We supply driven axes to a large machine builder that reopens our prices every year. We need an AC servo motor with a holding brake and a position encoder, for axes that may hang under load and must not drop when power fails. It is a mid-priced product. It must be cheap to build in series, but one dropped load would cost us the customer. We take 10,000 a year.

The motor bolts to a machine face and is otherwise unsupported. The fitter drives the four mounting screws from behind. Cables may leave from one side only, because the other three sides can lie close to machine frames. Coolant splashes the body, and the air reaches 40 °C. The drive and the brake's switching stand in a cabinet.

The maker is a motor builder with turning, milling, grinding, winding and test bays. Its suppliers cover castings, forgings, sheet metal, profiles, plastics, rubber, powder metal, springs, plating and electronics.

| Item | Target or limit |
|---|---|
| Output | 750 W: 2.39 N m at 3,000 rpm, 7.1 N m peak |
| Drive supply | 3 × 220 V |
| Machine face | 80 mm square; pilot 70 h7, 3 mm high; four M5 screws on a 90 mm circle, on the diagonals |
| Shaft end | 19 h6, 35 mm from the face, 6 × 6 × 25 key, M6 end thread |
| Shaft load | 335 N radial at the key's middle, 167.5 N axial |
| Bearing life | 20,000 h at that load and 3,000 rpm |
| Brake, power off | Holds 2.39 N m; shaft play at most 1.5° |
| Brake supply | 24 V DC, falling to 21.6 V; at most 0.6 A |
| Feedback | 2,500 lines with commutation signals, 5 V |
| Space behind the face | 220 mm long, 90 mm wide, 110 mm high with cable exits |
| Mass | At most 4 kg |
| Protection | IP65, plugs excepted |

---

**What the axis asks of the shaft**

With the front bearing centred 12 mm behind the machine face and the rear one at 100 mm, the span is 88 mm. The key's middle is 31.5 mm ahead of the front bearing. That bearing therefore carries 335 × (88 + 31.5) / 88 = 455 N and the rear one 120 N. A wave washer preloads the shaft forward with 80 N, so an outward pull loads the front bearing with 167.5 + 80 = 248 N of thrust.

A 6204 (20 × 47 × 14, about 12.7 kN) sees an equivalent load of 0.56 × 455 + 1.9 × 248 = 726 N. That gives about 30,000 h at 3,000 rpm. The front bearing is held both ways in its shield. The rear 6202 slides, so heat cannot jam the pair.

**Where brake and encoder go**

| Choice | Taken | Weighed against it |
|---|---|---|
| Brake position | Behind the rear bearing, on a 12 mm seat | Behind the flange, the shaft is over 20 mm thick. Opening the magnet's bore from 14 to 22 mm cuts its inner pole from 650 to 424 mm² |
| Rear end | Brake housing, then a plate with a lip seal, then the encoder's cover | One common housing saves a joint but puts lining dust beside the optical disc |
| Body | Extruded housing with cast ends | A cast body 92 mm long leans 1.6 mm a side at 1° draft, all to be machined out of the stator's seat |
| Slots and poles | 12 and 10 | 12 and 8 cog 24 times a turn instead of 60, with larger steps |

The body is a flange of 9 mm, stator housing 92, rear shield 6, brake housing 35, encoder plate 6 and a cover of 42.6 mm on a squeezed gasket: 191 mm in all. Behind the flange its corners are notched. An M5 head of 8.5 mm on the 90 mm circle clears the notch floor by 1.1 mm.

**Torque from a 56 mm stack**

The stator is 42 mm inside and the sleeved rotor 41 mm, so the gap is 0.5 mm. Rated torque needs a shear of 2.39 / (2π × 0.0205² × 0.056) = 16 kPa, which is moderate for a motor without a fan. Ten bevelled NdFeB arcs sit between nibs on the rotor core under a glass wrap.

Each tooth carries 48 turns of 0.63 mm wire. At an estimated 0.8 N m/A, rated torque takes 3 A, and the line voltage induced at full speed is 0.8 × 314 / √3 = 145 V, well under 220 V. The wire then carries 3 / 0.312 = 9.6 A/mm². Heat is therefore the first thing to test.

The core is 0.09 mm larger than its bore and goes into a warmed housing. Aluminium outgrows steel by about 0.055 mm over 70 K, and the loosest pair within tolerance starts at only 0.04 mm. A 3 mm pin therefore backs up the fit. At peak torque it would see 7.1 / 0.036 = 197 N, or 28 MPa in shear.

**A brake that fails closed**

Six springs of 33 N press the armature on a disc, and the disc on a fixed plate. The lining rubs between 39 and 49 mm diameter, so at friction 0.4 the torque is 0.4 × 198 × 2 × 0.022 = 3.5 N m.

The coil takes 11.5 W. The estimate is that, at 120 °C and 21.6 V, it still pulls the armature across 0.39 mm. The new gap is 0.2 mm, left over from an 8 mm spacer, a 3.8 mm armature and a 4 mm disc. Each is held to ±0.02 mm, so gaps run from 0.14 to 0.26 mm without shims.

The disc slides on a hexagonal hub with 0.06 mm of play, which gives 0.7° of shaft play. The armature's notches add 0.3°. The hub is 22.8 mm across its corners and is shrunk on before the rotor goes into the motor. The rear shield's 24 mm bore then passes over it, so fitting the hub puts no force through a bearing.

**Keeping the encoder in phase**

The bought encoder has a hollow hub on the shaft's tail and hangs on a slit spring plate that gives sideways but not in turn. Arc slots allow 37° each way, more than one 72° pair of poles, so the hub can be screwed on at any angle. Two dowels keep the encoder plate clocked to the stator housing.

**Pieces, materials and processes**

| Pieces | Material | Process, and what it asks |
|---|---|---|
| Two shields, encoder plate, cover | Aluminium A380 | Die-cast with draft; seats, joints and holes machined |
| Stator and brake housings | Aluminium 6063-T6 | One extrusion, sawn and bored |
| Stator and rotor sheets | M400-50A | Progressive die, 112 sheets a stack |
| Shaft | Steel C45 | Turned, seats ground between centres |
| Balancing rings | Aluminium 6061-T6 | Turned |
| Brake body | Mild steel S235 | Turned, zinc plated |
| Armature, brake plate | Mild steel S235 | Stamped, both faces ground |
| Brake spacers | Stainless 303 | Turned, faced to length |
| Brake hub, disc hub | Sintered steel | Pressed; hexagons ground and broached |
| Friction disc | Resin-bonded lining (bakelite) | Moulded round its hub, faced |
| Encoder spring | Stainless 301 | Stamped |
| Brake springs | Spring steel | Coiled, ends closed |
| Coil formers, board cover | PBT-GF30 | Moulded |
| Cable outlets; lead bushes | PA6-GF30; TPU | Moulded; bushes moulded onto the leads |
| Connection board | FR4 | Etched |
| Gaskets; shaft cap; labels | NBR; LDPE; PET | Die-cut; moulded; die-cut |

Bearings, seals, O-rings, circlips, keys, screws, washers, dowels, grommets, magnets, winding wire, the potted brake coil, slot paper, encoder and plugs are bought.

**Leads and sealing**

All three leads leave from the top. The power lead has a bush moulded onto its sheath, and the two rear leads share another. An outlet shuts each bush in, so that it takes a pull before the cores do. Inside, every lead ends in a plug, and the earth core has its own screw on the rear shield. The encoder and brake cores go once round the encoder, which gives enough length to plug them with the cover off.

Spigot O-rings of 1.5 mm cord sit in 1.15 mm of depth, a squeeze of 23%. The shaft's lip seal runs at 3.1 m/s.

**Assembly and service**

1. The wound, varnished stator drops into the warm housing and is pinned.
2. The rotor, with both bearings, brake hub and front shield, goes in from the front.
3. The rear shield and brake housing follow, and the power lead is connected.
4. The brake, built on the encoder plate, slides on with its coil powered. Four M4 × 50 screws clamp everything back to the stator housing with 7.2 mm of thread.
5. The encoder is fitted and phased, and the cover closed.

The encoder can be reached by removing the cover. The brake comes out as a unit once the encoder is off.

**Check against the brief**

| Target | Verdict |
|---|---|
| 2.39 and 7.1 N m, 3,000 rpm, 40 °C | To be tested; estimated at 3 A and 9.5 A |
| 220 V supply | Not fully shown: 145 V is induced, but the drop across the winding's resistance and inductance must be added at 3 A and 9.5 A; to be tested at peak torque |
| Machine face, shaft end | Diameters met: pilot 69.98 to 70.00, shaft 18.987 to 19.000. Length open: of its 35 mm, only the front 30.5 mm are at 19 h6, up to a 20 mm shoulder; the buyer must be asked whether its hubs suit that |
| Shaft load and life | Fatigue life met, about 30,000 h at the front bearing; grease life when hot to be tested |
| Brake holds 2.39 N m | To be tested: needs friction 0.28 new, 0.29 at a 0.39 mm gap |
| No drop when power fails | At rest, as the line above; missed for a moving load unless the drive stops it first. Before any motor is released for a hanging axis, the brake must be made strong enough to stop a falling load alone, with more room for wear, and be tested from 3,000 rpm with 2.39 N m and the axis's inertia on the shaft. This may cost current, mass and some of the 29 mm of length still free. The model doesn't have this change yet: it still has the 3.5 N m brake |
| Play 1.5° | 1.0° at nominal sizes; to be gauged |
| Brake supply | Current met, 0.48 A; release at 21.6 V to be tested |
| Feedback | Met by the bought unit |
| Space | Length and width met: 191 long, 80.2 wide over the label. Height is 95.5 at the cable exits, but missed with the two rear leads, which rise from there: bent at an inner radius of four diameters, the thicker reaches 95.5 + 26 + 6.5 = 128. Their outlet must be redrawn to send them out level |
| Mass | About 3.5 kg estimated; to be weighed |
| IP65 | To be tested |
| Cost | Not costed; pieces, tools and labour must be priced at 10,000 a year before release |

I accept these weak spots:
- The brake has no wear adjustment. The widest new gap leaves 0.13 mm for wear, so the brake may hold a stopped shaft but not stop a turning one. I accept that for bench trials only, not under a hanging load.
- The pilot and the three lengths that set the brake's gap need gauging of their own.
- The stator's fit can go slack when hot, and then relies on its pin. I accept this for trials only: for series, the core's smallest size must grow by over 0.015 mm, or the bore's largest shrink by as much.

design.py (build123d, millimetres) builds the pieces and their assembly, and ends with product, the parts list, where each made piece names the folder of its shop programs. Its other words: bodies: what moves as one, the first standing still; joins: how the copies of a body hold; joints: a tree, each at 0 in the pose drawn; after: joints that move first; loose: taken away before the rest moves; flexible: thin and springy; stops: copies that meet at the end of a range; springs: their two ends; cables: drawn only; order: each copy with the way it comes from, and how far; show: about six seconds of the product at work; stands: false if it is held, hung or bolted down; mounted: what a wall, door or bench holds; carries: the load of its use; yearly: how many are made in a year; spec: the ratings, loads, sizes and flows of such a product; drives: what moves each axis; tools: tool points with their payload; tolerances: datums, sizes and fits that matter, by piece. Part 1 of 3:

FILE: design.py
"""AC servo motor, 750 W, 80 mm frame, with a spring-applied holding brake and an optical encoder.

Pieces on the motor's axis are built with z along it, rearward, and y up.
A turned outline is a list of (radius, z), or (radius, z, chamfer).
"""
from functools import cache
from math import cos, radians, sin, sqrt, tan

from build123d import *


# Frame and its section
FRAME = 80
HALF = FRAME / 2
NOTCH = 26  # half width of each face; the corners are notched for the mounting screws
NOTCH_ROOT = 30  # where a notch's wall meets its 45 degree floor
EDGE_R = 0.8
GROOVE_W, GROOVE_R = 2.2, 0.4
SIDE_GROOVES = [(8.2, GROOVE_W, 2), (12.6, GROOVE_W, 2), (17, GROOVE_W, 2), (21.4, GROOVE_W, 1.5)]  # offset from the middle, width, depth
TOP_GROOVES = [(17, 2.8, 2), (21.2, 1.8, 1.5)]  # the underside has the same
NOTCH_GROOVES, NOTCH_GROOVE_W, NOTCH_GROOVE_DEPTH = (32.7, 36.5), 1.2, 0.9
DRAFT, CORE_DRAFT = 1, 1.5
STOCK = 0.5  # on the machined faces of the die castings

# Lengths, and stations behind the flange face
FLANGE_T, HOUSING_L, PLATE_T, BRAKE_HOUSING_L, BODY_L = 9, 92, 6, 35, 191
GASKET_T, GASKET_GAP = 0.5, 0.4  # free and squeezed, between machined faces
OUTLET_GASKET_T, OUTLET_GASKET_GAP = 1, 0.8  # under the moulded outlets
REAR_SHIELD_Z = FLANGE_T + HOUSING_L
BRAKE_HOUSING_Z = REAR_SHIELD_Z + PLATE_T
ENCODER_PLATE_Z = BRAKE_HOUSING_Z + BRAKE_HOUSING_L
COVER_Z = ENCODER_PLATE_Z + PLATE_T + GASKET_GAP
COVER_L = BODY_L - COVER_Z

# Flange: 80 mm servo frame, pilot 70 h7, four holes on a 90 mm circle
FLANGE_R = 8
PILOT_D, PILOT_H = 69.98, 3
MOUNT_PCD, MOUNT_D, MOUNT_ANGLE = 90, 6, 45
TIE_PCD, TIE_ANGLE = 82, 31  # the screws that hold the body together
TIE_CBORE_D, TIE_CBORE_DEPTH, TIE_THREAD_L = 7.5, 4.2, 10
HOLE_EDGE = 0.3  # the break on the mouths of the flange's holes
DOWEL_R, DOWEL_ANGLE, DOWEL_L, DOWEL_HOLE_D, DOWEL_HOLE_L = 39, 251, 12, 3.1, 7  # two dowels clock the encoder's plate to the stator's housing
POCKET_R0, POCKET_R1, POCKET_DEPTH, POCKET_CORNER, POCKET_FLOOR_R, SPOKE_W = 20, 31, 5, 1.8, 1, 6
CORING_R, CORING_RIM, CORING_BOSS_R = 36.5, 1.3, 5.5
CLEAR = {2.5: 2.9, 3: 3.4, 4: 4.5}  # clearance holes
PITCH = {2.5: 0.45, 3: 0.5, 4: 0.7, 6: 1}

# Spigots and their O-rings
BORE_D, STATOR_D, EXTRUDED_BORE_D = 71, 72, 70
SPIGOT_L, SPIGOT_PLAY = 5, 0.04
CORD, CORD_GROOVE_W, CORD_GROOVE_DEPTH = 1.5, 2, 1.15
LEAD_IN = 0.5

# Bearings and shaft seal (bore, outside, width)
FRONT_BEARING, FRONT_BEARING_Z = (20, 47, 14), 5  # 6204
REAR_BEARING, REAR_BEARING_Z = (15, 35, 11), 94.5  # 6202
SEAL, SEAL_Z = (20, 35, 6), -2.5  # DIN 3760
DUST_SEAL, DUST_SEAL_SEAT, DUST_SEAL_BOSS_D = (12, 22, 5), 2.5, 27  # in the encoder plate: keeps the brake's dust from the encoder
FRONT_SEAT_R = (FRONT_BEARING[1] - 0.02) / 2  # N7
FRONT_HUB_D, FRONT_HUB_END, FRONT_WEB_Z = 54, 22.5, 5
BORE_RING_GROOVE = (49.5, 1.85)  # DIN 472, 47 x 1.75
REAR_HUB_D, REAR_FLOOR_T, REAR_FLOOR_BORE, REAR_WEB_T, WAVE_H = 41, 2, 24, 3, 1.5
FRONT_SHOULDER_Z = FRONT_BEARING_Z + FRONT_BEARING[2]
WAVE_Z = REAR_BEARING_Z + REAR_BEARING[2]

# Stator: 12 tooth coils, needle wound
STACK_Z, SHEET_T, SHEETS = 32.5, 0.5, 112
STACK_L = SHEETS * SHEET_T
STACK_END = STACK_Z + STACK_L
SHRINK_FIT = 0.09  # 0.035 is left when the motor is 70 K warmer
PIN_D, PIN_L, PIN_FIT, PIN_ANGLE, PIN_Z, PIN_TIP_R = 3, 6, 0.02, 75, 42, 34.5  # keys the stack to the housing, under the nameplate
PIN_NOTCH_W, PIN_NOTCH_R = 3.2, 34.3
STATOR_BORE, SLOTS, FIRST_TOOTH = 42, 12, 15
TOOTH_W, SLOT_R0, SLOT_R1, SLOT_MOUTH = 5, 22.5, 32, 2.5
PEG_PCD, PEG_HOLE_D, PEG_D, PEG_L = 67.6, 2, 1.7, 2.5
LINER_T = 0.25
FORMER_D, FORMER_BASE, FORMER_CROWN, FORMER_H, FORMER_WALL, FORMER_PLAY = 70.4, 3, 0.5, 9, 1.1, 0.03  # the liners run through the base: over 3 mm from wire to iron
FORMER_FLAT_R = 34.5  # a flat on the rim keeps the gate's vestige off the housing's bore
WEDGE_W, WEDGE_T = 5.4, 0.35
TURNS, WIRE_D, COIL_R0, COIL_R1, NEEDLE_LANE = 48, 0.63, 23, 31.5, 2.2  # the turns fill 85% of a coil's section, and a third of the slot is copper
WINDING = "V+ V- U- U+ W+ W- V- V+ U+ U- W- W+".split()  # each tooth's phase and sense from lead to star point, anticlockwise from the header
BOARD_D, BOARD_BORE, BOARD_T = 65, 44.8, 1.6
PAD_R, TAIL_ANGLE, TAIL_HOLE_D, TAIL_OUT = 24.6, 6.5, 0.9, 0.8
BOARD_Z = STACK_END + FORMER_H
BOARD_COVER_T, BOARD_COVER_GAP = 1.1, 1.2
BOARD_COVER_BLEND = BOARD_COVER_T / 2
BOARD_COVER_RIM, BOARD_COVER_SKIRT = BOARD_D / 2 - 0.1, BOARD_BORE / 2 - 0.1
HEADER, HEADER_Y, HEADER_PITCH, HEADER_PIN_D, PHASE_HOLE_D = (11, 5.4, 10), 28.8, 3, 0.8, 1  # the winding's socket, which stands through the rear shield
HEADER_PLAY, HEADER_DEPTH, WINDING_PLUG = 0.6, 7, (9.8, 4.4, 5)
HEADER_TOP = BOARD_Z + BOARD_T + HEADER[2]

# Rotor: 10 poles, whose bevelled magnets cog by under 1% of the rated torque
CORE_D, CORE_BORE, CORE_FIT = 34.4, 22, 0.04
CORE_HOLE_PCD, CORE_HOLE_D = 28, 2.5
POLES, MAGNET_T, MAGNET_ARC, NIB_W, NIB_H, WRAP_T = 10, 3, 31, 1.4, 2.2, 0.3
MAGNET_CROWN_ARC, MAGNET_EDGE_T = 22, 2.4
BALANCE_D, BALANCE_BORE, BALANCE_T = 38, CORE_BORE - 0.02, 2.5

# Shaft: end 19 h6 x 35 with a DIN 6885 key and an M6 centre hole
SHAFT_D, SHAFT_OUT = 18.99, 35
SHOULDER_OUT = 1.5  # a hub stops on the shaft this far ahead of the pilot
KEY, KEY_Z, KEYWAY_DEPTH = (6, 6, 25), -19.5, 3.5
KEYWAY_FIT, KEYWAY_END_PLAY = 0.03, 0.1  # P9
END_THREAD_L, TAIL_THREAD_L = 15, 10
SEAT_FIT = 0.01  # k5 under the bearings
COLLAR_D, BACK_COLLAR_D, HUB_SEAT_D, TAIL_SEAT_D = 26, 19, 12, 9
HUB_Z, HUB_FIT, TAIL_Z, SHAFT_END = 108.5, 0.02, 152, 168
HUB_KEY, HUB_KEYWAY_DEPTH = (4, 4, 8), 2.5
RELIEF_W, RELIEF_DEPTH = 1.3, 0.3
SLIP = 0.02

# Brake
BRAKE_D, BRAKE_BODY_T, BRAKE_BORE, BRAKE_PILOT_H, BRAKE_SEAT = 64, 20, 14, 1.5, 1
BRAKE_COIL_R0, BRAKE_COIL_R1, BRAKE_COIL_DEPTH = 16, 24.5, 16
BRAKE_PCD, BRAKE_MOUNT_ANGLE, BRAKE_POST_ANGLE, BRAKE_THREAD_L = 55, 45, 30, 8
AIR_GAP, ARMATURE_T, DISC_T, BRAKE_PLATE_T = 0.2, 3.8, 4, 2.3  # at 120 C and 21.6 V the coil still pulls the armature across 0.39
ARMATURE_BORE, BRAKE_PLATE_BORE, DISC_D = 18, 39, 49
DISC_STOCK, DISC_RECESS = 0.2, 0.5  # the disc is faced to size, and rubs only outside the plate's bore
DISC_HUB_D, DISC_HUB_L, DISC_HUB_SUNK, FLUTES, FLUTE_D = 29, 8, 0.3, 6, 4
HUB_AF, HUB_CORNER, HUB_L, HUB_LEAD_IN, HEX_PLAY = 20, 1, 9, 0.6, 0.06  # 0.7 degrees of backlash, and 0.3 more at the armature's notches
SPACER_D, SPACER_BORE, NOTCH_W = 5, 3.2, 5.15
SPACER_L = AIR_GAP + ARMATURE_T + DISC_T
SPRINGS, SPRING_D, SPRING_WIRE, SPRING_COILS, SPRING_FREE = 6, 4.8, 0.8, 9, 16.75  # 6 x 33 N on two faces hold 3.5 N m at friction 0.4, and 2.4 at 0.28
SPRING_PCD, SPRING_POCKET_D, SPRING_POCKET_DEPTH = 56, 5.2, 12
SPRING_L = SPRING_POCKET_DEPTH + AIR_GAP
BRAKE_WIRE_R, BRAKE_WIRE_HOLE_D, BRAKE_WIRE_D, WIRE_BUSH_D, WIRE_BUSH_SQUEEZE = 21.8, 5, 1.4, 8, 0.45
CORE_WAY_W, CORE_WAY_Y = 22, 25.5  # a bay in armature and plate for the power lead's cores
BRAKE_BODY_Z = ENCODER_PLATE_Z + BRAKE_SEAT - BRAKE_BODY_T
ARMATURE_Z = BRAKE_BODY_Z - AIR_GAP - ARMATURE_T
DISC_Z = ARMATURE_Z - DISC_T
BRAKE_PLATE_Z = DISC_Z - BRAKE_PLATE_T
EARTH_R, EARTH_ANGLE, EARTH_THREAD_L = 28, 62, 5
LUG_T, LUG_REACH, LUG_ANGLE, LUG_BARREL_L = 0.8, 6, 140, 5
EARTH_WASHER = (3.2, 6, 0.4)  # DIN 6798: bites through the paint and locks the screw
LUG_Z = BRAKE_HOUSING_Z + EARTH_WASHER[2]

# Encoder and its plate
PLATE_WEB_Z, PLATE_BORE, COVER_PILOT_D, COVER_PILOT_H = 4, 18, 66, 2.5
LEAF_PCD, LEAF_POST_D, LEAF_POST_H = 57, 7, 12
LEAF_T, LEAF_D, LEAF_BORE, LEAF_EAR_W, LEAF_RING_W = 0.3, 48, 17, 7, 2.3
LEAF_TRIM = 360 / POLES + 1  # each way, so that the slots span a whole pair of poles
ARM_W, ARM_SLIT, ARM_PAD_D, ARM_NECK_W = 0.7, 1.2, 6, 5
ARM_X, ARM_SPANS = 18.5, (22, 25)  # the arms that carry the encoder, and those that hang on the ring
ENCODER_D, ENCODER_L, ENCODER_PCD, ENCODER_HUB_D = 48, 27.7, 40, 14
ENCODER_HUB_L, ENCODER_SOCKET_Y, ENCODER_TAB_W = 20, 27.3, 16
LEAF_Z = ENCODER_PLATE_Z + LEAF_POST_H
ENCODER_Z = LEAF_Z + LEAF_T

# Encoder cover
COVER_WALL, COVER_PCD, COVER_ANGLE = 2.5, 77, 60
WELL_D, WELL_FLOOR, WELL_BOSS_D = 6.2, 4.5, 10.6
COVER_FLAT_Y, COVER_TOP_WALL, COVER_BLEND = 39.2, 4.5, 0.6

# Cable outlets
OUTLET_WALL, OUTLET_FLOOR, OUTLET_WELL_D, OUTLET_BOSS_D, OUTLET_HOLE_D = 2, 2.5, 6, 8.8, 3.2
SEALING_WASHER = (3, 5.5, 0.5)
POWER_Z, POWER_W, POWER_L, POWER_H = 110, 30, 20, 13
POWER_TOP_W, POWER_TOP_L, POWER_SKIRT = 13.5, 14.5, 3
POWER_FRONT_DRAFT = 3  # the mould's halves shut on each other in this face's window
POWER_SCREW_X, POWER_SCREW_Y = 10.4, 9.5
POWER_CABLE_H, POWER_HOLE_D, POWER_HOLE_Y = 6, 11, 11.5
SIGNAL_Z, SIGNAL_W, SIGNAL_L, SIGNAL_H = 162, 34, 20, 15.5
SIGNAL_TOP_W, SIGNAL_EAVES = 18, 11.5
SIGNAL_SCREW_X, SIGNAL_SCREW_Y, SIGNAL_CABLE_X = 12.4, 5.4, 4.4
SIGNAL_SLOT_W = 8
POWER_CABLE_D, ENCODER_CABLE_D, BRAKE_CABLE_D = 7, 6.5, 5.5
BUSH_WALL, BUSH_SQUEEZE, BUSH_L, BUSH_FLANGE = 0.75, 0.25, 3, (0.5, 1.5)  # flange: step, thickness
# Each lead has its bush moulded onto the sheath, and its outlet shuts that in against pull, push and twist
ANCHOR_W, ANCHOR_WALL, ANCHOR_FLANGE_T, ANCHOR_L, ANCHOR_SQUEEZE = 9.2, 1.8, 2.2, 5.4, 0.15
YOKE_W, YOKE_T, YOKE_LEG_T, SLEEVE_L, SLEEVE_WALL = 15, 2.5, 2, 6, 1.1
INLINE, INLINE_ANGLE = (6, 4.5, 10), 145  # the brake's connector, beside the encoder
LOOP_R, BRAKE_LOOP_Z, ENCODER_LOOP_Z = 29, 159.5, 165.5  # both leads' cores go once round the encoder, to be plugged with the cover off

# Bands (under, over) on the sizes as drawn, where a fit needs them
SHAFT_END_BAND, PILOT_BAND = (-0.003, 0.01), (0, 0.02)  # 19 h6, and 70 0/-0.02
SPIGOT_BAND = (-0.01, 0.02)  # the two bearing shields, in H7 bores
STACK_BAND, CORE_BORE_BAND = (-0.02, 0.07), (-0.04, 0.02)  # both stacks stay tight over the life of their dies
GAP_PLACE = 0.02  # plus or minus, on each of the three lengths that set the brake's gap

# Transport cap and labels
CAP_BORE, CAP_WALL, CAP_L, CAP_BRIM_D, CAP_RIM_H, CAP_DRAFT = 19.3, 1.1, 34, 32, 0.7, 0.5  # its taper grips the shaft's tip by 0.25
CAP_BLEND = 1.5
LABEL_T = 0.2
NAMEPLATE, NAMEPLATE_Z = (30, 32), 37
SIDE_LABEL, SIDE_LABEL_Z, SIDE_LABEL_Y = (25, 55), 56, 2
STICKER_D, STICKER_Z = 13, 11


def polar(r, angle):
    return r * cos(radians(angle)), r * sin(radians(angle))


def circle_of(pcd, count, first):
    return [polar(pcd / 2, first + k * 360 / count) for k in range(count)]


def lean(height, angle=DRAFT):
    return height * tan(radians(angle))


MOUNT_HOLES = circle_of(MOUNT_PCD, 4, MOUNT_ANGLE)
TIE_HOLES = circle_of(TIE_PCD, 4, TIE_ANGLE)
COVER_HOLES = circle_of(COVER_PCD, 4, COVER_ANGLE)
PEG_HOLES = circle_of(PEG_PCD, 4, 45)
CORE_HOLES = circle_of(CORE_HOLE_PCD, 4, 0)
BLIND_WELLS = [(y, x) for x, y in COVER_HOLES]
DOWEL_HOLE = polar(DOWEL_R, DOWEL_ANGLE)
BRAKE_MOUNTS = circle_of(BRAKE_PCD, 4, BRAKE_MOUNT_ANGLE)
BRAKE_POSTS = circle_of(BRAKE_PCD, 3, BRAKE_POST_ANGLE)
BRAKE_WIRE_HOLE = (0, BRAKE_WIRE_R)
SPRING_POCKETS = circle_of(SPRING_PCD, SPRINGS, 0)
LEAF_POSTS = circle_of(LEAF_PCD, 2, 0)
ENCODER_HOLES = circle_of(ENCODER_PCD, 2, 90)
TOOTH_ANGLES = [FIRST_TOOTH + k * 360 / SLOTS for k in range(SLOTS)]
PHASE_PADS = [(k * HEADER_PITCH, HEADER_Y) for k in (-1, 0, 1)]  # U, V, W
EARTH_HOLE = polar(EARTH_R, EARTH_ANGLE)
POWER_SCREWS = [(s * POWER_SCREW_X, POWER_SCREW_Y) for s in (-1, 1)]
SIGNAL_SCREWS = [(s * SIGNAL_SCREW_X, t * SIGNAL_SCREW_Y) for t in (-1, 1) for s in (-1, 1)]
SIGNAL_LEADS = [(SIGNAL_CABLE_X, ENCODER_CABLE_D), (-SIGNAL_CABLE_X, BRAKE_CABLE_D)]


# ---------------------------------------------------------------- shared sketches

def broken(outline):
    """The outline with its chamfers worked into plain points."""
    points = []
    for k, (r, z, *size) in enumerate(outline):
        if not size:
            points.append((r, z))
            continue
        for other in (outline[k - 1], outline[(k + 1) % len(outline)]):
            way = Vector(other[0] - r, other[1] - z).normalized() * size[0]
            points.append((r + way.X, z + way.Y))
    return points


def half_section(outline):
    with BuildSketch(Plane.XZ) as sketch:
        with BuildLine():
            Polyline(broken(outline), close=True)
        make_face()
    return sketch.sketch


def ring_section(bore, outside, z0, z1, edge=0):
    size = (edge,) if edge else ()
    return half_section([(bore / 2, z0, *size), (outside / 2, z0, *size), (outside / 2, z1, *size), (bore / 2, z1, *size)])


def corner_arcs(points, radius):
    """Start, middle and end of the arc that rounds each corner of an outline."""
    arcs = []
    for k, point in enumerate(points):
        corner = Vector(point)
        back, on = [(Vector(other) - corner).normalized() for other in (points[k - 1], points[(k + 1) % len(points)])]
        half = radians(back.get_angle(on)) / 2
        arcs.append((corner + back * (radius / tan(half)), corner + (back + on).normalized() * (radius / sin(half) - radius), corner + on * (radius / tan(half))))
    return arcs


def rounded(points, radius, z=0):
    arcs = corner_arcs(points, radius)
    edges = [edge for k, arc in enumerate(arcs) for edge in (Edge.make_line(arcs[k - 1][2], arc[0]), Edge.make_three_point_arc(*arc))]
    with BuildSketch(Plane.XY.offset(z)) as sketch:
        make_face(edges)
    return sketch.sketch


def quartered(quarters):
    """One outline from four quarters, each given as if it faced +x."""
    turns = [lambda x, y: (x, y), lambda x, y: (-y, x), lambda x, y: (-x, -y), lambda x, y: (y, -x)]
    return [turn(*point) for turn, quarter in zip(turns, quarters) for point in quarter]


def frame_outline(inset=0):
    half, notch, root = HALF - inset, NOTCH - inset, NOTCH_ROOT - inset * (sqrt(2) - 1)
    return quartered([[(half, -notch), (half, notch), (root, notch), (notch, root)]] * 4)


def ribbed_outline():
    """Section of the extrusion that both housings are cut from."""
    def quarter(grooves):
        face = []
        for at, width, depth in sorted((s * at, width, depth) for at, width, depth in grooves for s in (-1, 1)):
            a, b = at - width / 2, at + width / 2
            face += [(HALF, a), (HALF - depth, a), (HALF - depth, b), (HALF, b)]
        wall = [(HALF, NOTCH)]
        for at in reversed(NOTCH_GROOVES):
            a, b = at + NOTCH_GROOVE_W / 2, at - NOTCH_GROOVE_W / 2
            wall += [(a, NOTCH), (a, NOTCH - NOTCH_GROOVE_DEPTH), (b, NOTCH - NOTCH_GROOVE_DEPTH), (b, NOTCH)]
        wall.append((NOTCH_ROOT, NOTCH))
        return face + wall + [(y, x) for x, y in reversed(wall)]
    return quartered([quarter(SIDE_GROOVES), quarter(TOP_GROOVES)] * 2)


def spigot_outline(bore, root, way):
    """A spigot for that bore with its O-ring groove, from its root to its tip."""
    r, land = (bore - SPIGOT_PLAY) / 2, (SPIGOT_L - CORD_GROOVE_W) / 2
    floor, a, b = bore / 2 - CORD_GROOVE_DEPTH, root + way * land, root + way * (land + CORD_GROOVE_W)
    return [(r, root), (r, a), (floor, a), (floor, b), (r, b), (r, root + way * SPIGOT_L, LEAD_IN)]


def blind_hole(d, thread, z=0, way=1):
    """A tapped hole at its major diameter, over a tap drill that goes four pitches deeper."""
    core, deep = (d - PITCH[d]) / 2, thread + 4 * PITCH[d]
    return half_section([(r, z + way * h) for r, h in [(0, 0), (d / 2, 0), (d / 2, thread), (core, thread), (core, deep), (0, deep + lean(core, 20))]])


def tapped(d, thread, z=0, way=1):
    with BuildPart() as hole:
        revolve(blind_hole(d, thread, z, way), Axis.Z)
    return hole.part


def dowel_hole(z, way):
    """Drilled into a housing's end, with play for the dowel."""
    r = DOWEL_HOLE_D / 2
    with BuildPart() as hole:
        revolve(half_section([(0, z), (r, z), (r, z + way * DOWEL_HOLE_L), (0, z + way * (DOWEL_HOLE_L + lean(r, 20)))]), Axis.Z)
    return hole.part.moved(Pos(*DOWEL_HOLE))


def holes(places, d, z0, z1):
    with BuildPart() as cutter:
        with BuildSketch(Plane.XY.offset(z0)):
            with Locations(*places):
                Circle(d / 2)
        extrude(amount=z1 - z0)
    return cutter.part


def cones(places, d0, z0, d1, z1):
    with BuildPart() as cutter:
        with Locations(*[(x, y, z0) for x, y in places]):
            Cone(d0 / 2, d1 / 2, z1 - z0, align=(Align.CENTER, Align.CENTER, Align.MIN))
    return cutter.part


def top_plane(y):
    """The top face of a body section: u across, v forward, normal up."""
    return Plane(origin=(0, y, 0), x_dir=(1, 0, 0), z_dir=(0, 1, 0))


# ---------------------------------------------------------------- body

SWING = FRAME  # a radius that clears every corner
FRONT_BORE_OUTLINE = [
    (SEAL[1] / 2, -PILOT_H, LEAD_IN), (SEAL[1] / 2, SEAL_Z + SEAL[2]), (SEAL[1] / 2 - 2, SEAL_Z + SEAL[2]),
    (SEAL[1] / 2 - 2, FRONT_BEARING_Z - 0.5), (FRONT_BEARING[1] / 2 - 3, FRONT_BEARING_Z - 0.5), (FRONT_BEARING[1] / 2 - 3, FRONT_BEARING_Z),
    (FRONT_SEAT_R, FRONT_BEARING_Z), (FRONT_SEAT_R, FRONT_SHOULDER_Z),
    (BORE_RING_GROOVE[0] / 2, FRONT_SHOULDER_Z), (BORE_RING_GROOVE[0] / 2, FRONT_SHOULDER_Z + BORE_RING_GROOVE[1]),
    (FRONT_SEAT_R, FRONT_SHOULDER_Z + BORE_RING_GROOVE[1]), (FRONT_SEAT_R, FRONT_HUB_END, LEAD_IN)]
SPIGOT_BORE_R = 33


def flange_pocket(mouth):
    with BuildPart() as pocket:
        with BuildSketch(Plane.XY.offset(mouth)) as sketch:
            Circle(POCKET_R1)
            Circle(POCKET_R0, mode=Mode.SUBTRACT)
            apex = SPOKE_W / sqrt(2)
            Polygon((apex, 0), (apex + HALF, -HALF), (apex + HALF, HALF), align=None, mode=Mode.INTERSECT)
            fillet(sketch.vertices(), POCKET_CORNER)
        extrude(amount=POCKET_DEPTH - PILOT_H - mouth, taper=4)
        fillet(pocket.edges().group_by(Axis.Z)[-1], POCKET_FLOOR_R)
    return pocket.part


def flange_coring(back):
    """Thins the flange from behind, from one screw's boss to the next, where the housing covers it."""
    boss_x = TIE_HOLES[1][0] + CORING_BOSS_R
    floor, root, corner = frame_outline(CORING_RIM)[2:5]
    with BuildPart() as pocket:
        with BuildSketch(Plane.XY.offset(back)) as sketch:
            Polygon((0, 0), floor, root, corner, (boss_x, corner[1]), (boss_x, 0), align=None)
            Circle(CORING_R, mode=Mode.SUBTRACT)
            fillet(sketch.vertices(), 0.6)
        extrude(amount=FRONT_WEB_Z - back, taper=CORE_DRAFT)
    with BuildPart() as coring:
        with PolarLocations(0, 4):
            add(pocket.part)
    return coring.part


@cache
def front_shield_casting():
    front, back, tip, end = -PILOT_H - STOCK, FLANGE_T + STOCK, FLANGE_T + SPIGOT_L + STOCK, FRONT_HUB_END + STOCK
    seat, seal, hub = FRONT_BEARING[1] / 2 - STOCK, SEAL[1] / 2 - STOCK, FRONT_HUB_D / 2
    with BuildPart() as part:
        with BuildSketch(Plane.XY.offset(back)):
            RectangleRounded(FRAME, FRAME, FLANGE_R)
        extrude(amount=-back - STOCK, taper=DRAFT)
        revolve(half_section([(0, front), (PILOT_D / 2 + STOCK, front), (PILOT_D / 2 + STOCK + 0.2, -STOCK), (BORE_D / 2 + STOCK + 0.2, back),
                              (BORE_D / 2 + STOCK, tip), (0, tip)]), Axis.Z)
        # room for the end windings, then the bearing hub and four ribs
        revolve(half_section([(0, FRONT_WEB_Z), (SPIGOT_BORE_R - 1.3, FRONT_WEB_Z), (SPIGOT_BORE_R - 0.5, FRONT_WEB_Z + 0.8), (SPIGOT_BORE_R, tip), (0, tip)]), Axis.Z, mode=Mode.SUBTRACT)
        revolve(half_section([(0, FRONT_WEB_Z), (hub + 1.3, FRONT_WEB_Z), (hub + 0.5, FRONT_WEB_Z + 0.8), (hub, end), (0, end)]), Axis.Z)
        with BuildSketch(Plane.XY.offset(FRONT_WEB_Z)):
            with PolarLocations((hub + SPIGOT_BORE_R) / 2, 4):
                Rectangle(SPIGOT_BORE_R - hub + 2, 3)
        extrude(amount=FLANGE_T - FRONT_WEB_Z + 3, taper=3)
        revolve(half_section([(0, front), (seal, front), (seal - 0.3, SEAL_Z + SEAL[2] - STOCK), (seal - 2.2, SEAL_Z + SEAL[2] - STOCK),
                              (seal - 2, FRONT_BEARING_Z + STOCK), (seat - 0.4, FRONT_BEARING_Z + STOCK, 0.5), (seat, end), (0, end)]), Axis.Z, mode=Mode.SUBTRACT)
        # four pockets between the spokes
        with PolarLocations(0, 4):
            add(flange_pocket(front), mode=Mode.SUBTRACT)
        add(flange_coring(back), mode=Mode.SUBTRACT)
        add(cones(MOUNT_HOLES, MOUNT_D - 0.6, -STOCK, MOUNT_D - 1.1, back), mode=Mode.SUBTRACT)
        add(cones(TIE_HOLES, TIE_CBORE_D - 1, -STOCK, TIE_CBORE_D - 1.4, TIE_CBORE_DEPTH - STOCK), mode=Mode.SUBTRACT)
    return part.part


def make_front_shield():
    with BuildPart() as part:
        add(front_shield_casting())
        revolve(half_section([*FRONT_BORE_OUTLINE, (SPIGOT_BORE_R - 1, FRONT_HUB_END), (SPIGOT_BORE_R - 1, FLANGE_T + SPIGOT_L),
                              *reversed(spigot_outline(BORE_D, FLANGE_T, 1)), (SWING, FLANGE_T), (SWING, 0),
                              (PILOT_D / 2, 0), (PILOT_D / 2, -PILOT_H, LEAD_IN)]), Axis.Z, mode=Mode.INTERSECT)
        add(holes(MOUNT_HOLES, MOUNT_D, 0, FLANGE_T), mode=Mode.SUBTRACT)
        add(holes(TIE_HOLES, CLEAR[4], 0, FLANGE_T), mode=Mode.SUBTRACT)
        add(holes(TIE_HOLES, TIE_CBORE_D, 0, TIE_CBORE_DEPTH), mode=Mode.SUBTRACT)
        for places, d in ((MOUNT_HOLES, MOUNT_D), (TIE_HOLES, TIE_CBORE_D)):
            add(cones(places, d + 2 * HOLE_EDGE, 0, d - 2 * HOLE_EDGE, 2 * HOLE_EDGE), mode=Mode.SUBTRACT)
    return part.part


HOUSING_BORE_OUTLINE = [(BORE_D / 2, 0, LEAD_IN), (BORE_D / 2, STACK_Z - FLANGE_T), (STATOR_D / 2, STACK_Z - FLANGE_T), (STATOR_D / 2, HOUSING_L, LEAD_IN)]


PIN_PLANE = Plane(origin=(*polar(PIN_TIP_R, PIN_ANGLE), PIN_Z - FLANGE_T), z_dir=(*polar(1, PIN_ANGLE), 0))


def make_stator_housing():
    with BuildPart() as part:
        extrude(rounded(ribbed_outline(), GROOVE_R), HOUSING_L, dir=(0, 0, 1))
        revolve(half_section([*HOUSING_BORE_OUTLINE, (SWING, HOUSING_L), (SWING, 0)]), Axis.Z, mode=Mode.INTERSECT)
        with Locations(*TIE_HOLES):
            add(tapped(4, TIE_THREAD_L), mode=Mode.SUBTRACT)
            add(tapped(4, TIE_THREAD_L, HOUSING_L, -1), mode=Mode.SUBTRACT)
        add(dowel_hole(HOUSING_L, -1), mode=Mode.SUBTRACT)
        with BuildSketch(PIN_PLANE):
            Circle((PIN_D - PIN_FIT) / 2)
        extrude(amount=2 * PIN_L, mode=Mode.SUBTRACT)
    return part.part


REAR_HUB_START = REAR_BEARING_Z - REAR_SHIELD_Z
REAR_FLOOR_Z = WAVE_Z + WAVE_H - REAR_SHIELD_Z
REAR_BORE_OUTLINE = [(REAR_BEARING[1] / 2 + 0.005, REAR_HUB_START, LEAD_IN), (REAR_BEARING[1] / 2 + 0.005, REAR_FLOOR_Z), (REAR_FLOOR_BORE / 2, REAR_FLOOR_Z)]


def header_window():
    """Cast through the rear shield's web, widening to the front."""
    with BuildPart() as window:
        with BuildSketch(Plane.XY.offset(PLATE_T)):
            with Locations((0, HEADER_Y)):
                RectangleRounded(HEADER[0] + 2 * HEADER_PLAY, HEADER[1] + 2 * HEADER_PLAY, 1.2)
        extrude(amount=-REAR_WEB_T - 0.7, taper=-3)
    return window.part


@cache
def rear_shield_casting():
    back, nose, tip, web = PLATE_T + STOCK, -SPIGOT_L - STOCK, PLATE_T + SPIGOT_L + STOCK, PLATE_T - REAR_WEB_T
    hub, start, seat, end = REAR_HUB_D / 2, REAR_HUB_START - STOCK, REAR_BEARING[1] / 2 - STOCK, REAR_FLOOR_Z + REAR_FLOOR_T
    with BuildPart() as part:
        extrude(rounded(frame_outline(), EDGE_R, back), back + STOCK, dir=(0, 0, -1), taper=DRAFT)
        revolve(half_section([(0, nose), (STATOR_D / 2 + STOCK, nose), (STATOR_D / 2 + STOCK + 0.2, -STOCK), (BORE_D / 2 + STOCK + 0.2, back),
                              (BORE_D / 2 + STOCK, tip), (0, tip)]), Axis.Z)
        revolve(half_section([(0, nose), (SPIGOT_BORE_R + 0.4, nose), (SPIGOT_BORE_R, web - 0.6), (SPIGOT_BORE_R - 0.6, web), (0, web)]), Axis.Z, mode=Mode.SUBTRACT)
        revolve(half_section([(0, tip), (SPIGOT_BORE_R, tip), (SPIGOT_BORE_R - 0.3, PLATE_T), (0, PLATE_T)]), Axis.Z, mode=Mode.SUBTRACT)
        # bearing hub, and the boss of the earth screw
        revolve(half_section([(0, start), (hub, start), (hub + 0.3, web - 0.8), (hub + 1.1, web), (hub + 0.3, PLATE_T), (hub - 0.5, end), (0, end)]), Axis.Z)
        add(cones([EARTH_HOLE], 6, PLATE_T - EARTH_THREAD_L, 7, web))
        add(header_window(), mode=Mode.SUBTRACT)
        revolve(half_section([(0, start), (seat, start), (seat - 0.4, REAR_FLOOR_Z - STOCK, 0.5), (REAR_FLOOR_BORE / 2 - STOCK, REAR_FLOOR_Z - STOCK),
                              (REAR_FLOOR_BORE / 2 - STOCK - 0.2, end), (0, end)]), Axis.Z, mode=Mode.SUBTRACT)
    return part.part


def make_rear_shield():
    with BuildPart() as part:
        add(rear_shield_casting())
        revolve(half_section([*REAR_BORE_OUTLINE, (REAR_FLOOR_BORE / 2, PLATE_T + SPIGOT_L), *reversed(spigot_outline(BORE_D, PLATE_T, 1)), (SWING, PLATE_T), (SWING, 0),
                              *spigot_outline(STATOR_D, 0, -1), (SPIGOT_BORE_R - 1, -SPIGOT_L), (SPIGOT_BORE_R - 1, REAR_HUB_START)]), Axis.Z, mode=Mode.INTERSECT)
        add(holes(TIE_HOLES, CLEAR[4], 0, PLATE_T), mode=Mode.SUBTRACT)
        add(holes([DOWEL_HOLE], PIN_D - PIN_FIT, 0, PLATE_T), mode=Mode.SUBTRACT)
        add(holes([EARTH_HOLE], 3, 0, PLATE_T), mode=Mode.SUBTRACT)
    return part.part


BRAKE_HOUSING_OUTLINE = [(BORE_D / 2, 0, LEAD_IN), (BORE_D / 2, BRAKE_HOUSING_L, LEAD_IN)]
POWER_SEAT = POWER_Z - BRAKE_HOUSING_Z


def make_brake_housing():
    with BuildPart() as part:
        extrude(rounded(ribbed_outline(), GROOVE_R), BRAKE_HOUSING_L, dir=(0, 0, 1))
        revolve(half_section([*BRAKE_HOUSING_OUTLINE, (SWING, BRAKE_HOUSING_L), (SWING, 0)]), Axis.Z, mode=Mode.INTERSECT)
        add(holes(TIE_HOLES, CLEAR[4], 0, BRAKE_HOUSING_L), mode=Mode.SUBTRACT)
        add([dowel_hole(0, 1), dowel_hole(BRAKE_HOUSING_L, -1)], mode=Mode.SUBTRACT)
        with BuildSketch(top_plane(HALF)):
            with Locations((0, -POWER_SEAT - POWER_HOLE_Y)):
                Circle(POWER_HOLE_D / 2)
            with Locations(*[(x, -POWER_SEAT - y) for x, y in POWER_SCREWS]):
                Circle(3 / 2)
        extrude(amount=-HALF / 2, mode=Mode.SUBTRACT)
    return part.part


BRAKE_SEAT_OUTLINE = [(BRAKE_D / 2 + 0.03, -BRAKE_PILOT_H, 0.3), (BRAKE_D / 2 + 0.03, BRAKE_SEAT), (PLATE_BORE / 2, BRAKE_SEAT)]
DUST_SEAL_END = DUST_SEAL_SEAT + DUST_SEAL[2]
DUST_SEAL_OUTLINE = [(PLATE_BORE / 2, DUST_SEAL_SEAT), (DUST_SEAL[1] / 2, DUST_SEAL_SEAT), (DUST_SEAL[1] / 2, DUST_SEAL_END, LEAD_IN)]
COVER_PILOT_OUTLINE = [(COVER_PILOT_D / 2, PLATE_T), (COVER_PILOT_D / 2, PLATE_T + COVER_PILOT_H)]


@cache
def encoder_plate_casting():
    back, nose, pilot, top = PLATE_T + STOCK, -SPIGOT_L - STOCK, COVER_PILOT_D / 2, PLATE_T + COVER_PILOT_H
    seat, floor, bore = BRAKE_D / 2 - STOCK, BRAKE_SEAT - STOCK, PLATE_BORE / 2 - STOCK
    seal, boss, end = DUST_SEAL[1] / 2 - STOCK, DUST_SEAL_BOSS_D / 2, DUST_SEAL_END + STOCK
    with BuildPart() as part:
        extrude(rounded(frame_outline(), EDGE_R, back), back + STOCK, dir=(0, 0, -1), taper=DRAFT)
        revolve(half_section([(0, nose), (BORE_D / 2 + STOCK, nose), (BORE_D / 2 + STOCK + 0.2, -STOCK), (pilot + STOCK + 0.2, back), (pilot + STOCK, top), (0, top)]), Axis.Z)
        revolve(half_section([(0, nose), (SPIGOT_BORE_R - STOCK, nose), (SPIGOT_BORE_R - STOCK - 0.2, -BRAKE_PILOT_H - STOCK, 0.4), (seat, -BRAKE_PILOT_H - STOCK), (seat - 0.2, floor, 0.4),
                              (bore - 0.2, floor), (bore, DUST_SEAL_SEAT + STOCK), (seal - 0.3, DUST_SEAL_SEAT + STOCK, 0.3), (seal, end), (boss, end), (boss + 0.3, PLATE_WEB_Z, 0.6),
                              (pilot - 2.6, PLATE_WEB_Z), (pilot - 2, PLATE_WEB_Z + 0.6), (pilot - 1.7, top), (0, top)]), Axis.Z, mode=Mode.SUBTRACT)
        add(cones(LEAF_POSTS, LEAF_POST_D + 0.5, PLATE_WEB_Z, LEAF_POST_D, LEAF_POST_H + STOCK))
    return part.part


def make_encoder_plate():
    boss = DUST_SEAL_BOSS_D / 2 + 1
    with BuildPart() as part:
        add(encoder_plate_casting())
        revolve(half_section([*BRAKE_SEAT_OUTLINE, *DUST_SEAL_OUTLINE, (boss, DUST_SEAL_END), (boss, LEAF_POST_H), (COVER_PILOT_D / 2, LEAF_POST_H), COVER_PILOT_OUTLINE[0],
                              (SWING, PLATE_T), (SWING, 0), *spigot_outline(BORE_D, 0, -1), (SPIGOT_BORE_R, -SPIGOT_L), (SPIGOT_BORE_R, -BRAKE_PILOT_H)]), Axis.Z, mode=Mode.INTERSECT)
        with Locations(*[(x, y, PLATE_T) for x, y in TIE_HOLES]):
            CounterBoreHole(CLEAR[4] / 2, TIE_CBORE_D / 2, TIE_CBORE_DEPTH, PLATE_T)
        add(holes(BRAKE_MOUNTS, CLEAR[3], 0, PLATE_WEB_Z), mode=Mode.SUBTRACT)
        add(holes([BRAKE_WIRE_HOLE], WIRE_BUSH_D, 0, PLATE_WEB_Z), mode=Mode.SUBTRACT)
        add(holes([DOWEL_HOLE], PIN_D - PIN_FIT, 0, PLATE_T), mode=Mode.SUBTRACT)
        add(holes(COVER_HOLES, 3, 0, PLATE_T), mode=Mode.SUBTRACT)
        add(holes(LEAF_POSTS, 3, 0, LEAF_POST_H), mode=Mode.SUBTRACT)
    return part.part


COVER_STOCK = 0.8
SIGNAL_SEAT = SIGNAL_Z - COVER_Z
COVER_FLAT_W = SIGNAL_W + 2


def cover_room_section(z):
    """Inside the walls, less the thicker top wall that takes the outlet's screws, the four screw bosses, and four that press the gasket round the tie screws' heads."""
    taper = lean(z, CORE_DRAFT)
    with BuildSketch(Plane.XY.offset(z)) as sketch:
        Polygon(*frame_outline(COVER_WALL + taper), align=None)
        with Locations((0, HALF - COVER_TOP_WALL - taper)):
            Rectangle(FRAME, FRAME, align=(Align.CENTER, Align.MIN), mode=Mode.SUBTRACT)
        with PolarLocations(0, 4):  # each boss fills its corner
            with Locations(*[(x + WELL_BOSS_D / 2, y + WELL_BOSS_D / 2) for x, y in (COVER_HOLES[0], BLIND_WELLS[0])]):
                RectangleRounded(2 * (WELL_BOSS_D + taper), 2 * (WELL_BOSS_D + taper), WELL_BOSS_D / 2 + taper, mode=Mode.SUBTRACT)
        fillet(sketch.vertices(), COVER_BLEND)
    return sketch.sketch


@cache
def cover_room():
    with BuildPart() as room:
        loft([cover_room_section(-COVER_STOCK), cover_room_section(COVER_L - COVER_WALL)], ruled=True)
    return room.part


@cache
def cover_casting():
    with BuildPart() as part:
        loft([rounded(frame_outline(-lean(COVER_STOCK)), EDGE_R, -COVER_STOCK), rounded(frame_outline(lean(COVER_L)), EDGE_R, COVER_L)], ruled=True)
        chamfer(part.edges().group_by(Axis.Z)[-1], 0.5)
        add(cover_room(), mode=Mode.SUBTRACT)
        add(cones(COVER_HOLES + BLIND_WELLS, WELL_D, WELL_FLOOR, WELL_D + 2 * lean(COVER_L - WELL_FLOOR, CORE_DRAFT), COVER_L), mode=Mode.SUBTRACT)
    return part.part


def make_encoder_cover():
    with BuildPart() as part:
        add(cover_casting())
        split(bisect_by=Plane.XY, keep=Keep.TOP)
        add(holes(COVER_HOLES, CLEAR[3], 0, WELL_FLOOR), mode=Mode.SUBTRACT)
        # a flat seat for the outlet, its cable slot and four M3 holes
        with BuildSketch(top_plane(COVER_FLAT_Y)):
            Rectangle(COVER_FLAT_W, 2 * COVER_L)
        extrude(amount=1, mode=Mode.SUBTRACT)
        with BuildSketch(top_plane(COVER_FLAT_Y)):
            with Locations((0, -SIGNAL_SEAT)):
                SlotCenterToCenter(2 * SIGNAL_CABLE_X, SIGNAL_SLOT_W)
            with Locations(*[(x, -SIGNAL_SEAT - y) for x, y in SIGNAL_SCREWS]):
                Circle(3 / 2)
        extrude(amount=-8, mode=Mode.SUBTRACT)
    return part.part


COVER_GASKET_BORE = COVER_PILOT_D + 0.4


def make_cover_gasket():
    with BuildPart() as part:
        extrude(rounded(frame_outline(), EDGE_R), GASKET_T, dir=(0, 0, 1))
        add(holes([(0, 0)], COVER_GASKET_BORE, 0, GASKET_T), mode=Mode.SUBTRACT)
        add(holes(COVER_HOLES, CLEAR[3], 0, GASKET_T), mode=Mode.SUBTRACT)
    return part.part


# ---------------------------------------------------------------- stator

SLOT_HALF_ANGLE = 180 / SLOTS


def slot_sketch(inset=0, mouth=SLOT_MOUTH):
    """The slot that lies along +x, between two parallel-sided teeth."""
    with BuildSketch() as sketch:
        Circle(SLOT_R1 - inset)
        Circle(SLOT_R0 + inset, mode=Mode.SUBTRACT)
        apex = (TOOTH_W / 2 + inset) / sin(radians(SLOT_HALF_ANGLE))
        far = lean(FRAME, SLOT_HALF_ANGLE)
        Polygon((apex, 0), (apex + FRAME, -far), (apex + FRAME, far), align=None, mode=Mode.INTERSECT)
        fillet(sketch.vertices(), 0.6 - inset)
        if mouth:
            with Locations((SLOT_R0 - 1, 0)):
                Rectangle(4, mouth)
    return sketch.sketch


def pin_notch():
    with BuildSketch() as sketch:
        with PolarLocations(PIN_NOTCH_R + PIN_NOTCH_W / 2, 1, PIN_ANGLE):
            RectangleRounded(PIN_NOTCH_W, PIN_NOTCH_W, 0.3)
    return sketch.sketch


def make_stator_lamination():
    with BuildPart() as part:
        with BuildSketch():
            Circle((STATOR_D + SHRINK_FIT) / 2)
            Circle(STATOR_BORE / 2, mode=Mode.SUBTRACT)
            with PolarLocations(0, SLOTS, FIRST_TOOTH - SLOT_HALF_ANGLE):
                add(slot_sketch(), mode=Mode.SUBTRACT)
            with Locations(*PEG_HOLES):
                Circle(PEG_HOLE_D / 2, mode=Mode.SUBTRACT)
            add(pin_notch(), mode=Mode.SUBTRACT)
        extrude(amount=SHEET_T)
    return part.part


def make_slot_liner():
    with BuildPart() as part:
        with BuildSketch(Plane.XY.offset(-FORMER_BASE)):
            add(slot_sketch(0.01, None))
            add(slot_sketch(LINER_T), mode=Mode.SUBTRACT)
        extrude(amount=STACK_L + 2 * FORMER_BASE)
    return part.part


def make_slot_wedge():
    """Folded to a T and pushed in after winding: the head laps both lips of the liner, the stem parts the slot's two coils."""
    seat = SLOT_R0 + LINER_T + 0.01
    with BuildPart() as part:
        with BuildSketch(Plane.XY.offset(-FORMER_BASE)):
            Circle(SLOT_R1 - LINER_T - 0.05)
            Rectangle(SLOT_R1, 2 * WEDGE_T, align=(Align.MIN, Align.CENTER), mode=Mode.INTERSECT)
            Circle(seat + WEDGE_T)
            Circle(seat, mode=Mode.SUBTRACT)
            Rectangle(SLOT_R1, WEDGE_W, align=(Align.MIN, Align.CENTER), mode=Mode.INTERSECT)
        extrude(amount=STACK_L + 2 * FORMER_BASE)
    return part.part


def make_coil_former():
    """Covers one end of the stack: a base with the stack's slots, a crown on each tooth, and two flanges that keep the coils' heads."""
    inner, outer, slope = STATOR_BORE / 2 + 0.3, SLOT_R1 + 0.05, lean(FORMER_H - FORMER_BASE)
    with BuildPart() as part:
        revolve(half_section([(inner, 0), (FORMER_D / 2, 0), (FORMER_D / 2, FORMER_BASE), (outer + FORMER_WALL, FORMER_BASE), (outer + FORMER_WALL - slope, FORMER_H),
                              (outer + slope, FORMER_H), (outer, FORMER_BASE), (inner + FORMER_WALL, FORMER_BASE), (inner + FORMER_WALL - slope, FORMER_H - 1),
                              (inner + slope, FORMER_H - 1), (inner, FORMER_BASE)]), Axis.Z)
        with BuildSketch():
            with PolarLocations(0, SLOTS, FIRST_TOOTH - SLOT_HALF_ANGLE):
                add(slot_sketch(-FORMER_PLAY))
            with Locations((0, -FORMER_FLAT_R)):
                Rectangle(FORMER_D, FORMER_BASE, align=(Align.CENTER, Align.MAX))
        extrude(amount=FORMER_BASE, mode=Mode.SUBTRACT)
        with BuildSketch(Plane.XY.offset(FORMER_BASE)):  # the needle's way through the inner flange
            with PolarLocations(inner, SLOTS, FIRST_TOOTH - SLOT_HALF_ANGLE):
                Rectangle(4, SLOT_MOUTH + 0.4)
        extrude(amount=FORMER_H, taper=-DRAFT, mode=Mode.SUBTRACT)
        with BuildPart(mode=Mode.PRIVATE) as crown:
            with BuildSketch(Plane.YZ.offset(inner + 0.5)) as section:
                with Locations((0, FORMER_BASE)):
                    Rectangle(TOOTH_W - 0.2, FORMER_CROWN, align=(Align.CENTER, Align.MIN))
                fillet(section.vertices().group_by(Axis.Y)[-1], 0.4)
            extrude(amount=outer - inner)
        with PolarLocations(0, SLOTS, FIRST_TOOTH):
            add(crown.part)
        add(holes(PEG_HOLES, PEG_D, -PEG_L, 0))
    return part.part


def make_coil():
    """The turns round the tooth that lies along +x, with both tails at the rear; it leaves half the needle's lane free on each side."""
    window_w, window_l = TOOTH_W + 2 * LINER_T, STACK_L + 2 * (FORMER_BASE + FORMER_CROWN)
    with BuildPart() as part:
        for r in (COIL_R0, COIL_R1):
            build = lean(r, SLOT_HALF_ANGLE) - NEEDLE_LANE / 2 / cos(radians(SLOT_HALF_ANGLE)) - window_w / 2
            with BuildSketch(Plane.YZ.offset(r)):
                RectangleRounded(window_w + 2 * build, window_l + 2 * build, build + FORMER_CROWN)
        loft(ruled=True)
        Cylinder(COIL_R1, 2 * window_l, rotation=(0, 0, 180), mode=Mode.INTERSECT)
        add(holes([polar(PAD_R, s * TAIL_ANGLE) for s in (-1, 1)], WIRE_D, window_l / 2 + 1, STACK_L / 2 + FORMER_H + BOARD_T + TAIL_OUT))
        with BuildSketch(Plane.YZ):
            RectangleRounded(window_w, window_l, FORMER_CROWN)
        extrude(amount=HALF, mode=Mode.SUBTRACT)
    return part.part


def make_connection_board():
    with BuildPart() as part:
        with BuildSketch():
            Circle(BOARD_D / 2)
            Circle(BOARD_BORE / 2, mode=Mode.SUBTRACT)
            with Locations(*[polar(PAD_R, a + s * TAIL_ANGLE) for a in TOOTH_ANGLES for s in (-1, 1)]):
                Circle(TAIL_HOLE_D / 2, mode=Mode.SUBTRACT)
            with Locations(*PHASE_PADS):
                Circle(PHASE_HOLE_D / 2, mode=Mode.SUBTRACT)
        extrude(amount=BOARD_T)
    return part.part

def board_cover_ring():
    """A channel of one wall, whose corners are rounded inside and outside."""
    rim, skirt, wall, top, foot = BOARD_COVER_RIM, BOARD_COVER_SKIRT, BOARD_COVER_T, BOARD_COVER_GAP + BOARD_COVER_T, -BOARD_T - 0.5
    with BuildPart() as part:
        with BuildSketch(Plane.XZ) as section:
            Polygon((skirt - wall + 0.1, foot), (skirt - 0.1, foot), (skirt, BOARD_COVER_GAP), (rim - wall, BOARD_COVER_GAP),
                    (rim - wall + 0.05, 0), (rim - 0.05, 0), (rim, top), (skirt - wall, top), align=None)
            fillet(section.vertices().group_by(Axis.Y)[-2], BOARD_COVER_BLEND)
            fillet(section.vertices().group_by(Axis.Y)[-1], BOARD_COVER_BLEND + wall)
        revolve(axis=Axis.Z)
    return part.part


def make_board_cover():
    """Stands on the board's rim, and shuts its solder joints off from the rear shield's web, hub and earth screw."""
    with BuildPart() as part:
        add(board_cover_ring())
        with BuildSketch():
            with Locations((0, HEADER_Y - HEADER[1] / 2 - 0.2)):
                RectangleRounded(HEADER[0] + 0.4, 2 * HEADER[1], 0.5, align=(Align.CENTER, Align.MIN))
        extrude(amount=BOARD_COVER_GAP + BOARD_COVER_T, mode=Mode.SUBTRACT)
    return part.part


def winding_nose(play):
    with BuildSketch() as sketch:
        Rectangle(HEADER[0] - 1.8 + play, HEADER[1] - 2 + play)
        with Locations((HEADER_PITCH, 0)):  # its key
            Rectangle(1.5 + play, (HEADER[1] - 1 + play) / 2, align=(Align.CENTER, Align.MIN))
    return sketch.sketch


def make_winding_header():
    with BuildPart() as part:
        Box(*HEADER, align=(Align.CENTER, Align.CENTER, Align.MAX))
        extrude(winding_nose(-0.04), -HEADER_DEPTH, mode=Mode.SUBTRACT)
        add(holes([(x, 0) for x, _ in PHASE_PADS], HEADER_PIN_D, -HEADER[2] - BOARD_T - TAIL_OUT, -HEADER[2]))
    return part.part


def make_winding_plug():
    with BuildPart() as part:
        Box(*WINDING_PLUG, align=(Align.CENTER, Align.CENTER, Align.MIN))
        extrude(winding_nose(0), -HEADER_DEPTH)
    return part.part


# ---------------------------------------------------------------- rotor but for the shaft's end

COLLAR_END = STACK_Z - BALANCE_T
SHOULDER_Z, HUB_SEAT_END = -PILOT_H - SHOULDER_OUT, HUB_Z + HUB_L + 0.5
# each step of the shaft: diameter, from, to
SHAFT_STEPS = [(SHAFT_D, -SHAFT_OUT, SHOULDER_Z), (FRONT_BEARING[0] + SEAT_FIT, SHOULDER_Z, FRONT_SHOULDER_Z), (COLLAR_D, FRONT_SHOULDER_Z, COLLAR_END),
               (CORE_BORE + CORE_FIT, COLLAR_END, STACK_END + BALANCE_T), (BACK_COLLAR_D, STACK_END + BALANCE_T, REAR_BEARING_Z),
               (REAR_BEARING[0] + SEAT_FIT, REAR_BEARING_Z, HUB_Z), (HUB_SEAT_D + HUB_FIT, HUB_Z, HUB_SEAT_END), (DUST_SEAL[0] - SLIP, HUB_SEAT_END, TAIL_Z),
               (TAIL_SEAT_D - SLIP, TAIL_Z, SHAFT_END)]
# DIN 471 grooves and grinding reliefs: diameter, from, width
FRONT_CLIP_GROOVE = (19, FRONT_BEARING_Z - 1.3, 1.3)
REAR_CLIP_GROOVE = (14.3, WAVE_Z, 1.1)
HUB_CLIP_GROOVE = (11.5, HUB_Z + HUB_L, 1.1)
SHAFT_GROOVES = [FRONT_CLIP_GROOVE, (FRONT_BEARING[0] - 2 * RELIEF_DEPTH, FRONT_SHOULDER_Z - RELIEF_W, RELIEF_W),
                 (REAR_BEARING[0] - 2 * RELIEF_DEPTH, REAR_BEARING_Z, RELIEF_W), REAR_CLIP_GROOVE, HUB_CLIP_GROOVE]
SHAFT_CHAMFER, SEAL_LEAD_IN = 0.4, (0.15, 0.5)
CENTRE_D = {6: 7.5, 4: 5.5}  # 60 degree centres round the end threads


def shaft_outline():
    """Front to rear, with a chamfer on the leading edge of each step."""
    (end, tip, root), (seat, _, shoulder), *steps = SHAFT_STEPS
    points = [(end / 2, tip, SHAFT_CHAMFER), (end / 2, root), (seat / 2 - SEAL_LEAD_IN[0], root), (seat / 2, root + SEAL_LEAD_IN[1]), (seat / 2, shoulder)]
    for d, z0, z1 in steps:
        points += [(d / 2, z0, SHAFT_CHAMFER) if z0 < COLLAR_END else (d / 2, z0), (d / 2, z1) if z1 in (REAR_BEARING_Z, HUB_SEAT_END) else (d / 2, z1, SHAFT_CHAMFER)]
    return points


def make_shaft():
    with BuildPart() as part:
        revolve(half_section([(0, -SHAFT_OUT), *shaft_outline(), (0, SHAFT_END)]), Axis.Z)
        for d, z, width in SHAFT_GROOVES:
            revolve(ring_section(d, COLLAR_D, z, z + width), Axis.Z, mode=Mode.SUBTRACT)
        for d, thread, z, way in ((6, END_THREAD_L, -SHAFT_OUT, 1), (4, TAIL_THREAD_L, SHAFT_END, -1)):
            revolve(blind_hole(d, thread, z, way), Axis.Z, mode=Mode.SUBTRACT)
            revolve(half_section([(0, z), (CENTRE_D[d] / 2, z), (0, z + way * lean(CENTRE_D[d] / 2, 60))]), Axis.Z, mode=Mode.SUBTRACT)
        for (width, _, length), z, floor in ((KEY, KEY_Z, KEY_FLOOR), (HUB_KEY, HUB_KEY_Z, HUB_KEY_FLOOR)):
            with BuildSketch(Plane.XZ.offset(floor)):
                with Locations((0, z)):
                    SlotOverall(length + KEYWAY_END_PLAY, width - KEYWAY_FIT, rotation=90)
            extrude(amount=width, mode=Mode.SUBTRACT)
    return part.part


KEY_FLOOR = round(SHAFT_D) / 2 - KEYWAY_DEPTH
HUB_KEY_FLOOR, HUB_KEY_Z = HUB_SEAT_D / 2 - HUB_KEYWAY_DEPTH, HUB_Z + HUB_L / 2


def make_key(width, height, length):
    with BuildPart() as part:
        with BuildSketch(Plane.XZ):
            SlotOverall(length, width, rotation=90)
        extrude(amount=height)
    return part.part


def make_rotor_lamination():
    with BuildPart() as part:
        with BuildSketch():
            Circle(CORE_D / 2)
            with PolarLocations(CORE_D / 2, POLES, 180 / POLES):  # nibs that place the magnets, and are glued to their sides
                RectangleRounded(2 * NIB_H, NIB_W, 0.25)
            Circle(CORE_BORE / 2, mode=Mode.SUBTRACT)
            with Locations(*CORE_HOLES):
                Circle(CORE_HOLE_D / 2, mode=Mode.SUBTRACT)
        extrude(amount=SHEET_T)
    return part.part


def make_magnet():
    """The pole that lies along +x: an arc with both shoulders bevelled."""
    seat, edge, crown = CORE_D / 2 + 0.02, CORE_D / 2 + MAGNET_EDGE_T, CORE_D / 2 + MAGNET_T
    with BuildPart() as part:
        with BuildSketch():
            with BuildLine():
                CenterArc((0, 0), seat, -MAGNET_ARC / 2, MAGNET_ARC)
                CenterArc((0, 0), crown, -MAGNET_CROWN_ARC / 2, MAGNET_CROWN_ARC)
                for s in (-1, 1):
                    Polyline(polar(seat, s * MAGNET_ARC / 2), polar(edge, s * MAGNET_ARC / 2), polar(crown, s * MAGNET_CROWN_ARC / 2))
            make_face()
        extrude(amount=STACK_L, dir=(0, 0, 1))
    return part.part


def make_magnet_wrap():
    with BuildPart() as part:
        revolve(ring_section(CORE_D + 2 * MAGNET_T + 0.02, CORE_D + 2 * (MAGNET_T + WRAP_T), 0, STACK_L), Axis.Z)
    return part.part


BALANCE_EDGE = 0.3


def make_balancing_ring():
    with BuildPart() as part:
        revolve(ring_section(BALANCE_BORE, BALANCE_D, 0, BALANCE_T, BALANCE_EDGE), Axis.Z)
    return part.part


# ---------------------------------------------------------------- brake

BRAKE_EDGE = 0.4


def make_brake_body():
    with BuildPart() as part:
        revolve(ring_section(BRAKE_BORE, BRAKE_D, 0, BRAKE_BODY_T, BRAKE_EDGE), Axis.Z)
        revolve(ring_section(2 * BRAKE_COIL_R0, 2 * BRAKE_COIL_R1, 0, BRAKE_COIL_DEPTH), Axis.Z, mode=Mode.SUBTRACT)
        add(holes(SPRING_POCKETS, SPRING_POCKET_D, 0, SPRING_POCKET_DEPTH), mode=Mode.SUBTRACT)
        add(holes([BRAKE_WIRE_HOLE], BRAKE_WIRE_HOLE_D, BRAKE_COIL_DEPTH, BRAKE_BODY_T), mode=Mode.SUBTRACT)
        with Locations(*BRAKE_POSTS):
            add(tapped(3, BRAKE_THREAD_L), mode=Mode.SUBTRACT)
        with Locations(*BRAKE_MOUNTS):
            add(tapped(3, BRAKE_THREAD_L, BRAKE_BODY_T, -1), mode=Mode.SUBTRACT)
    return part.part


def make_brake_coil():
    with BuildPart() as part:
        revolve(ring_section(2 * BRAKE_COIL_R0 + 0.2, 2 * BRAKE_COIL_R1 - 0.2, 0.7, BRAKE_COIL_DEPTH, 0.5), Axis.Z)
    return part.part
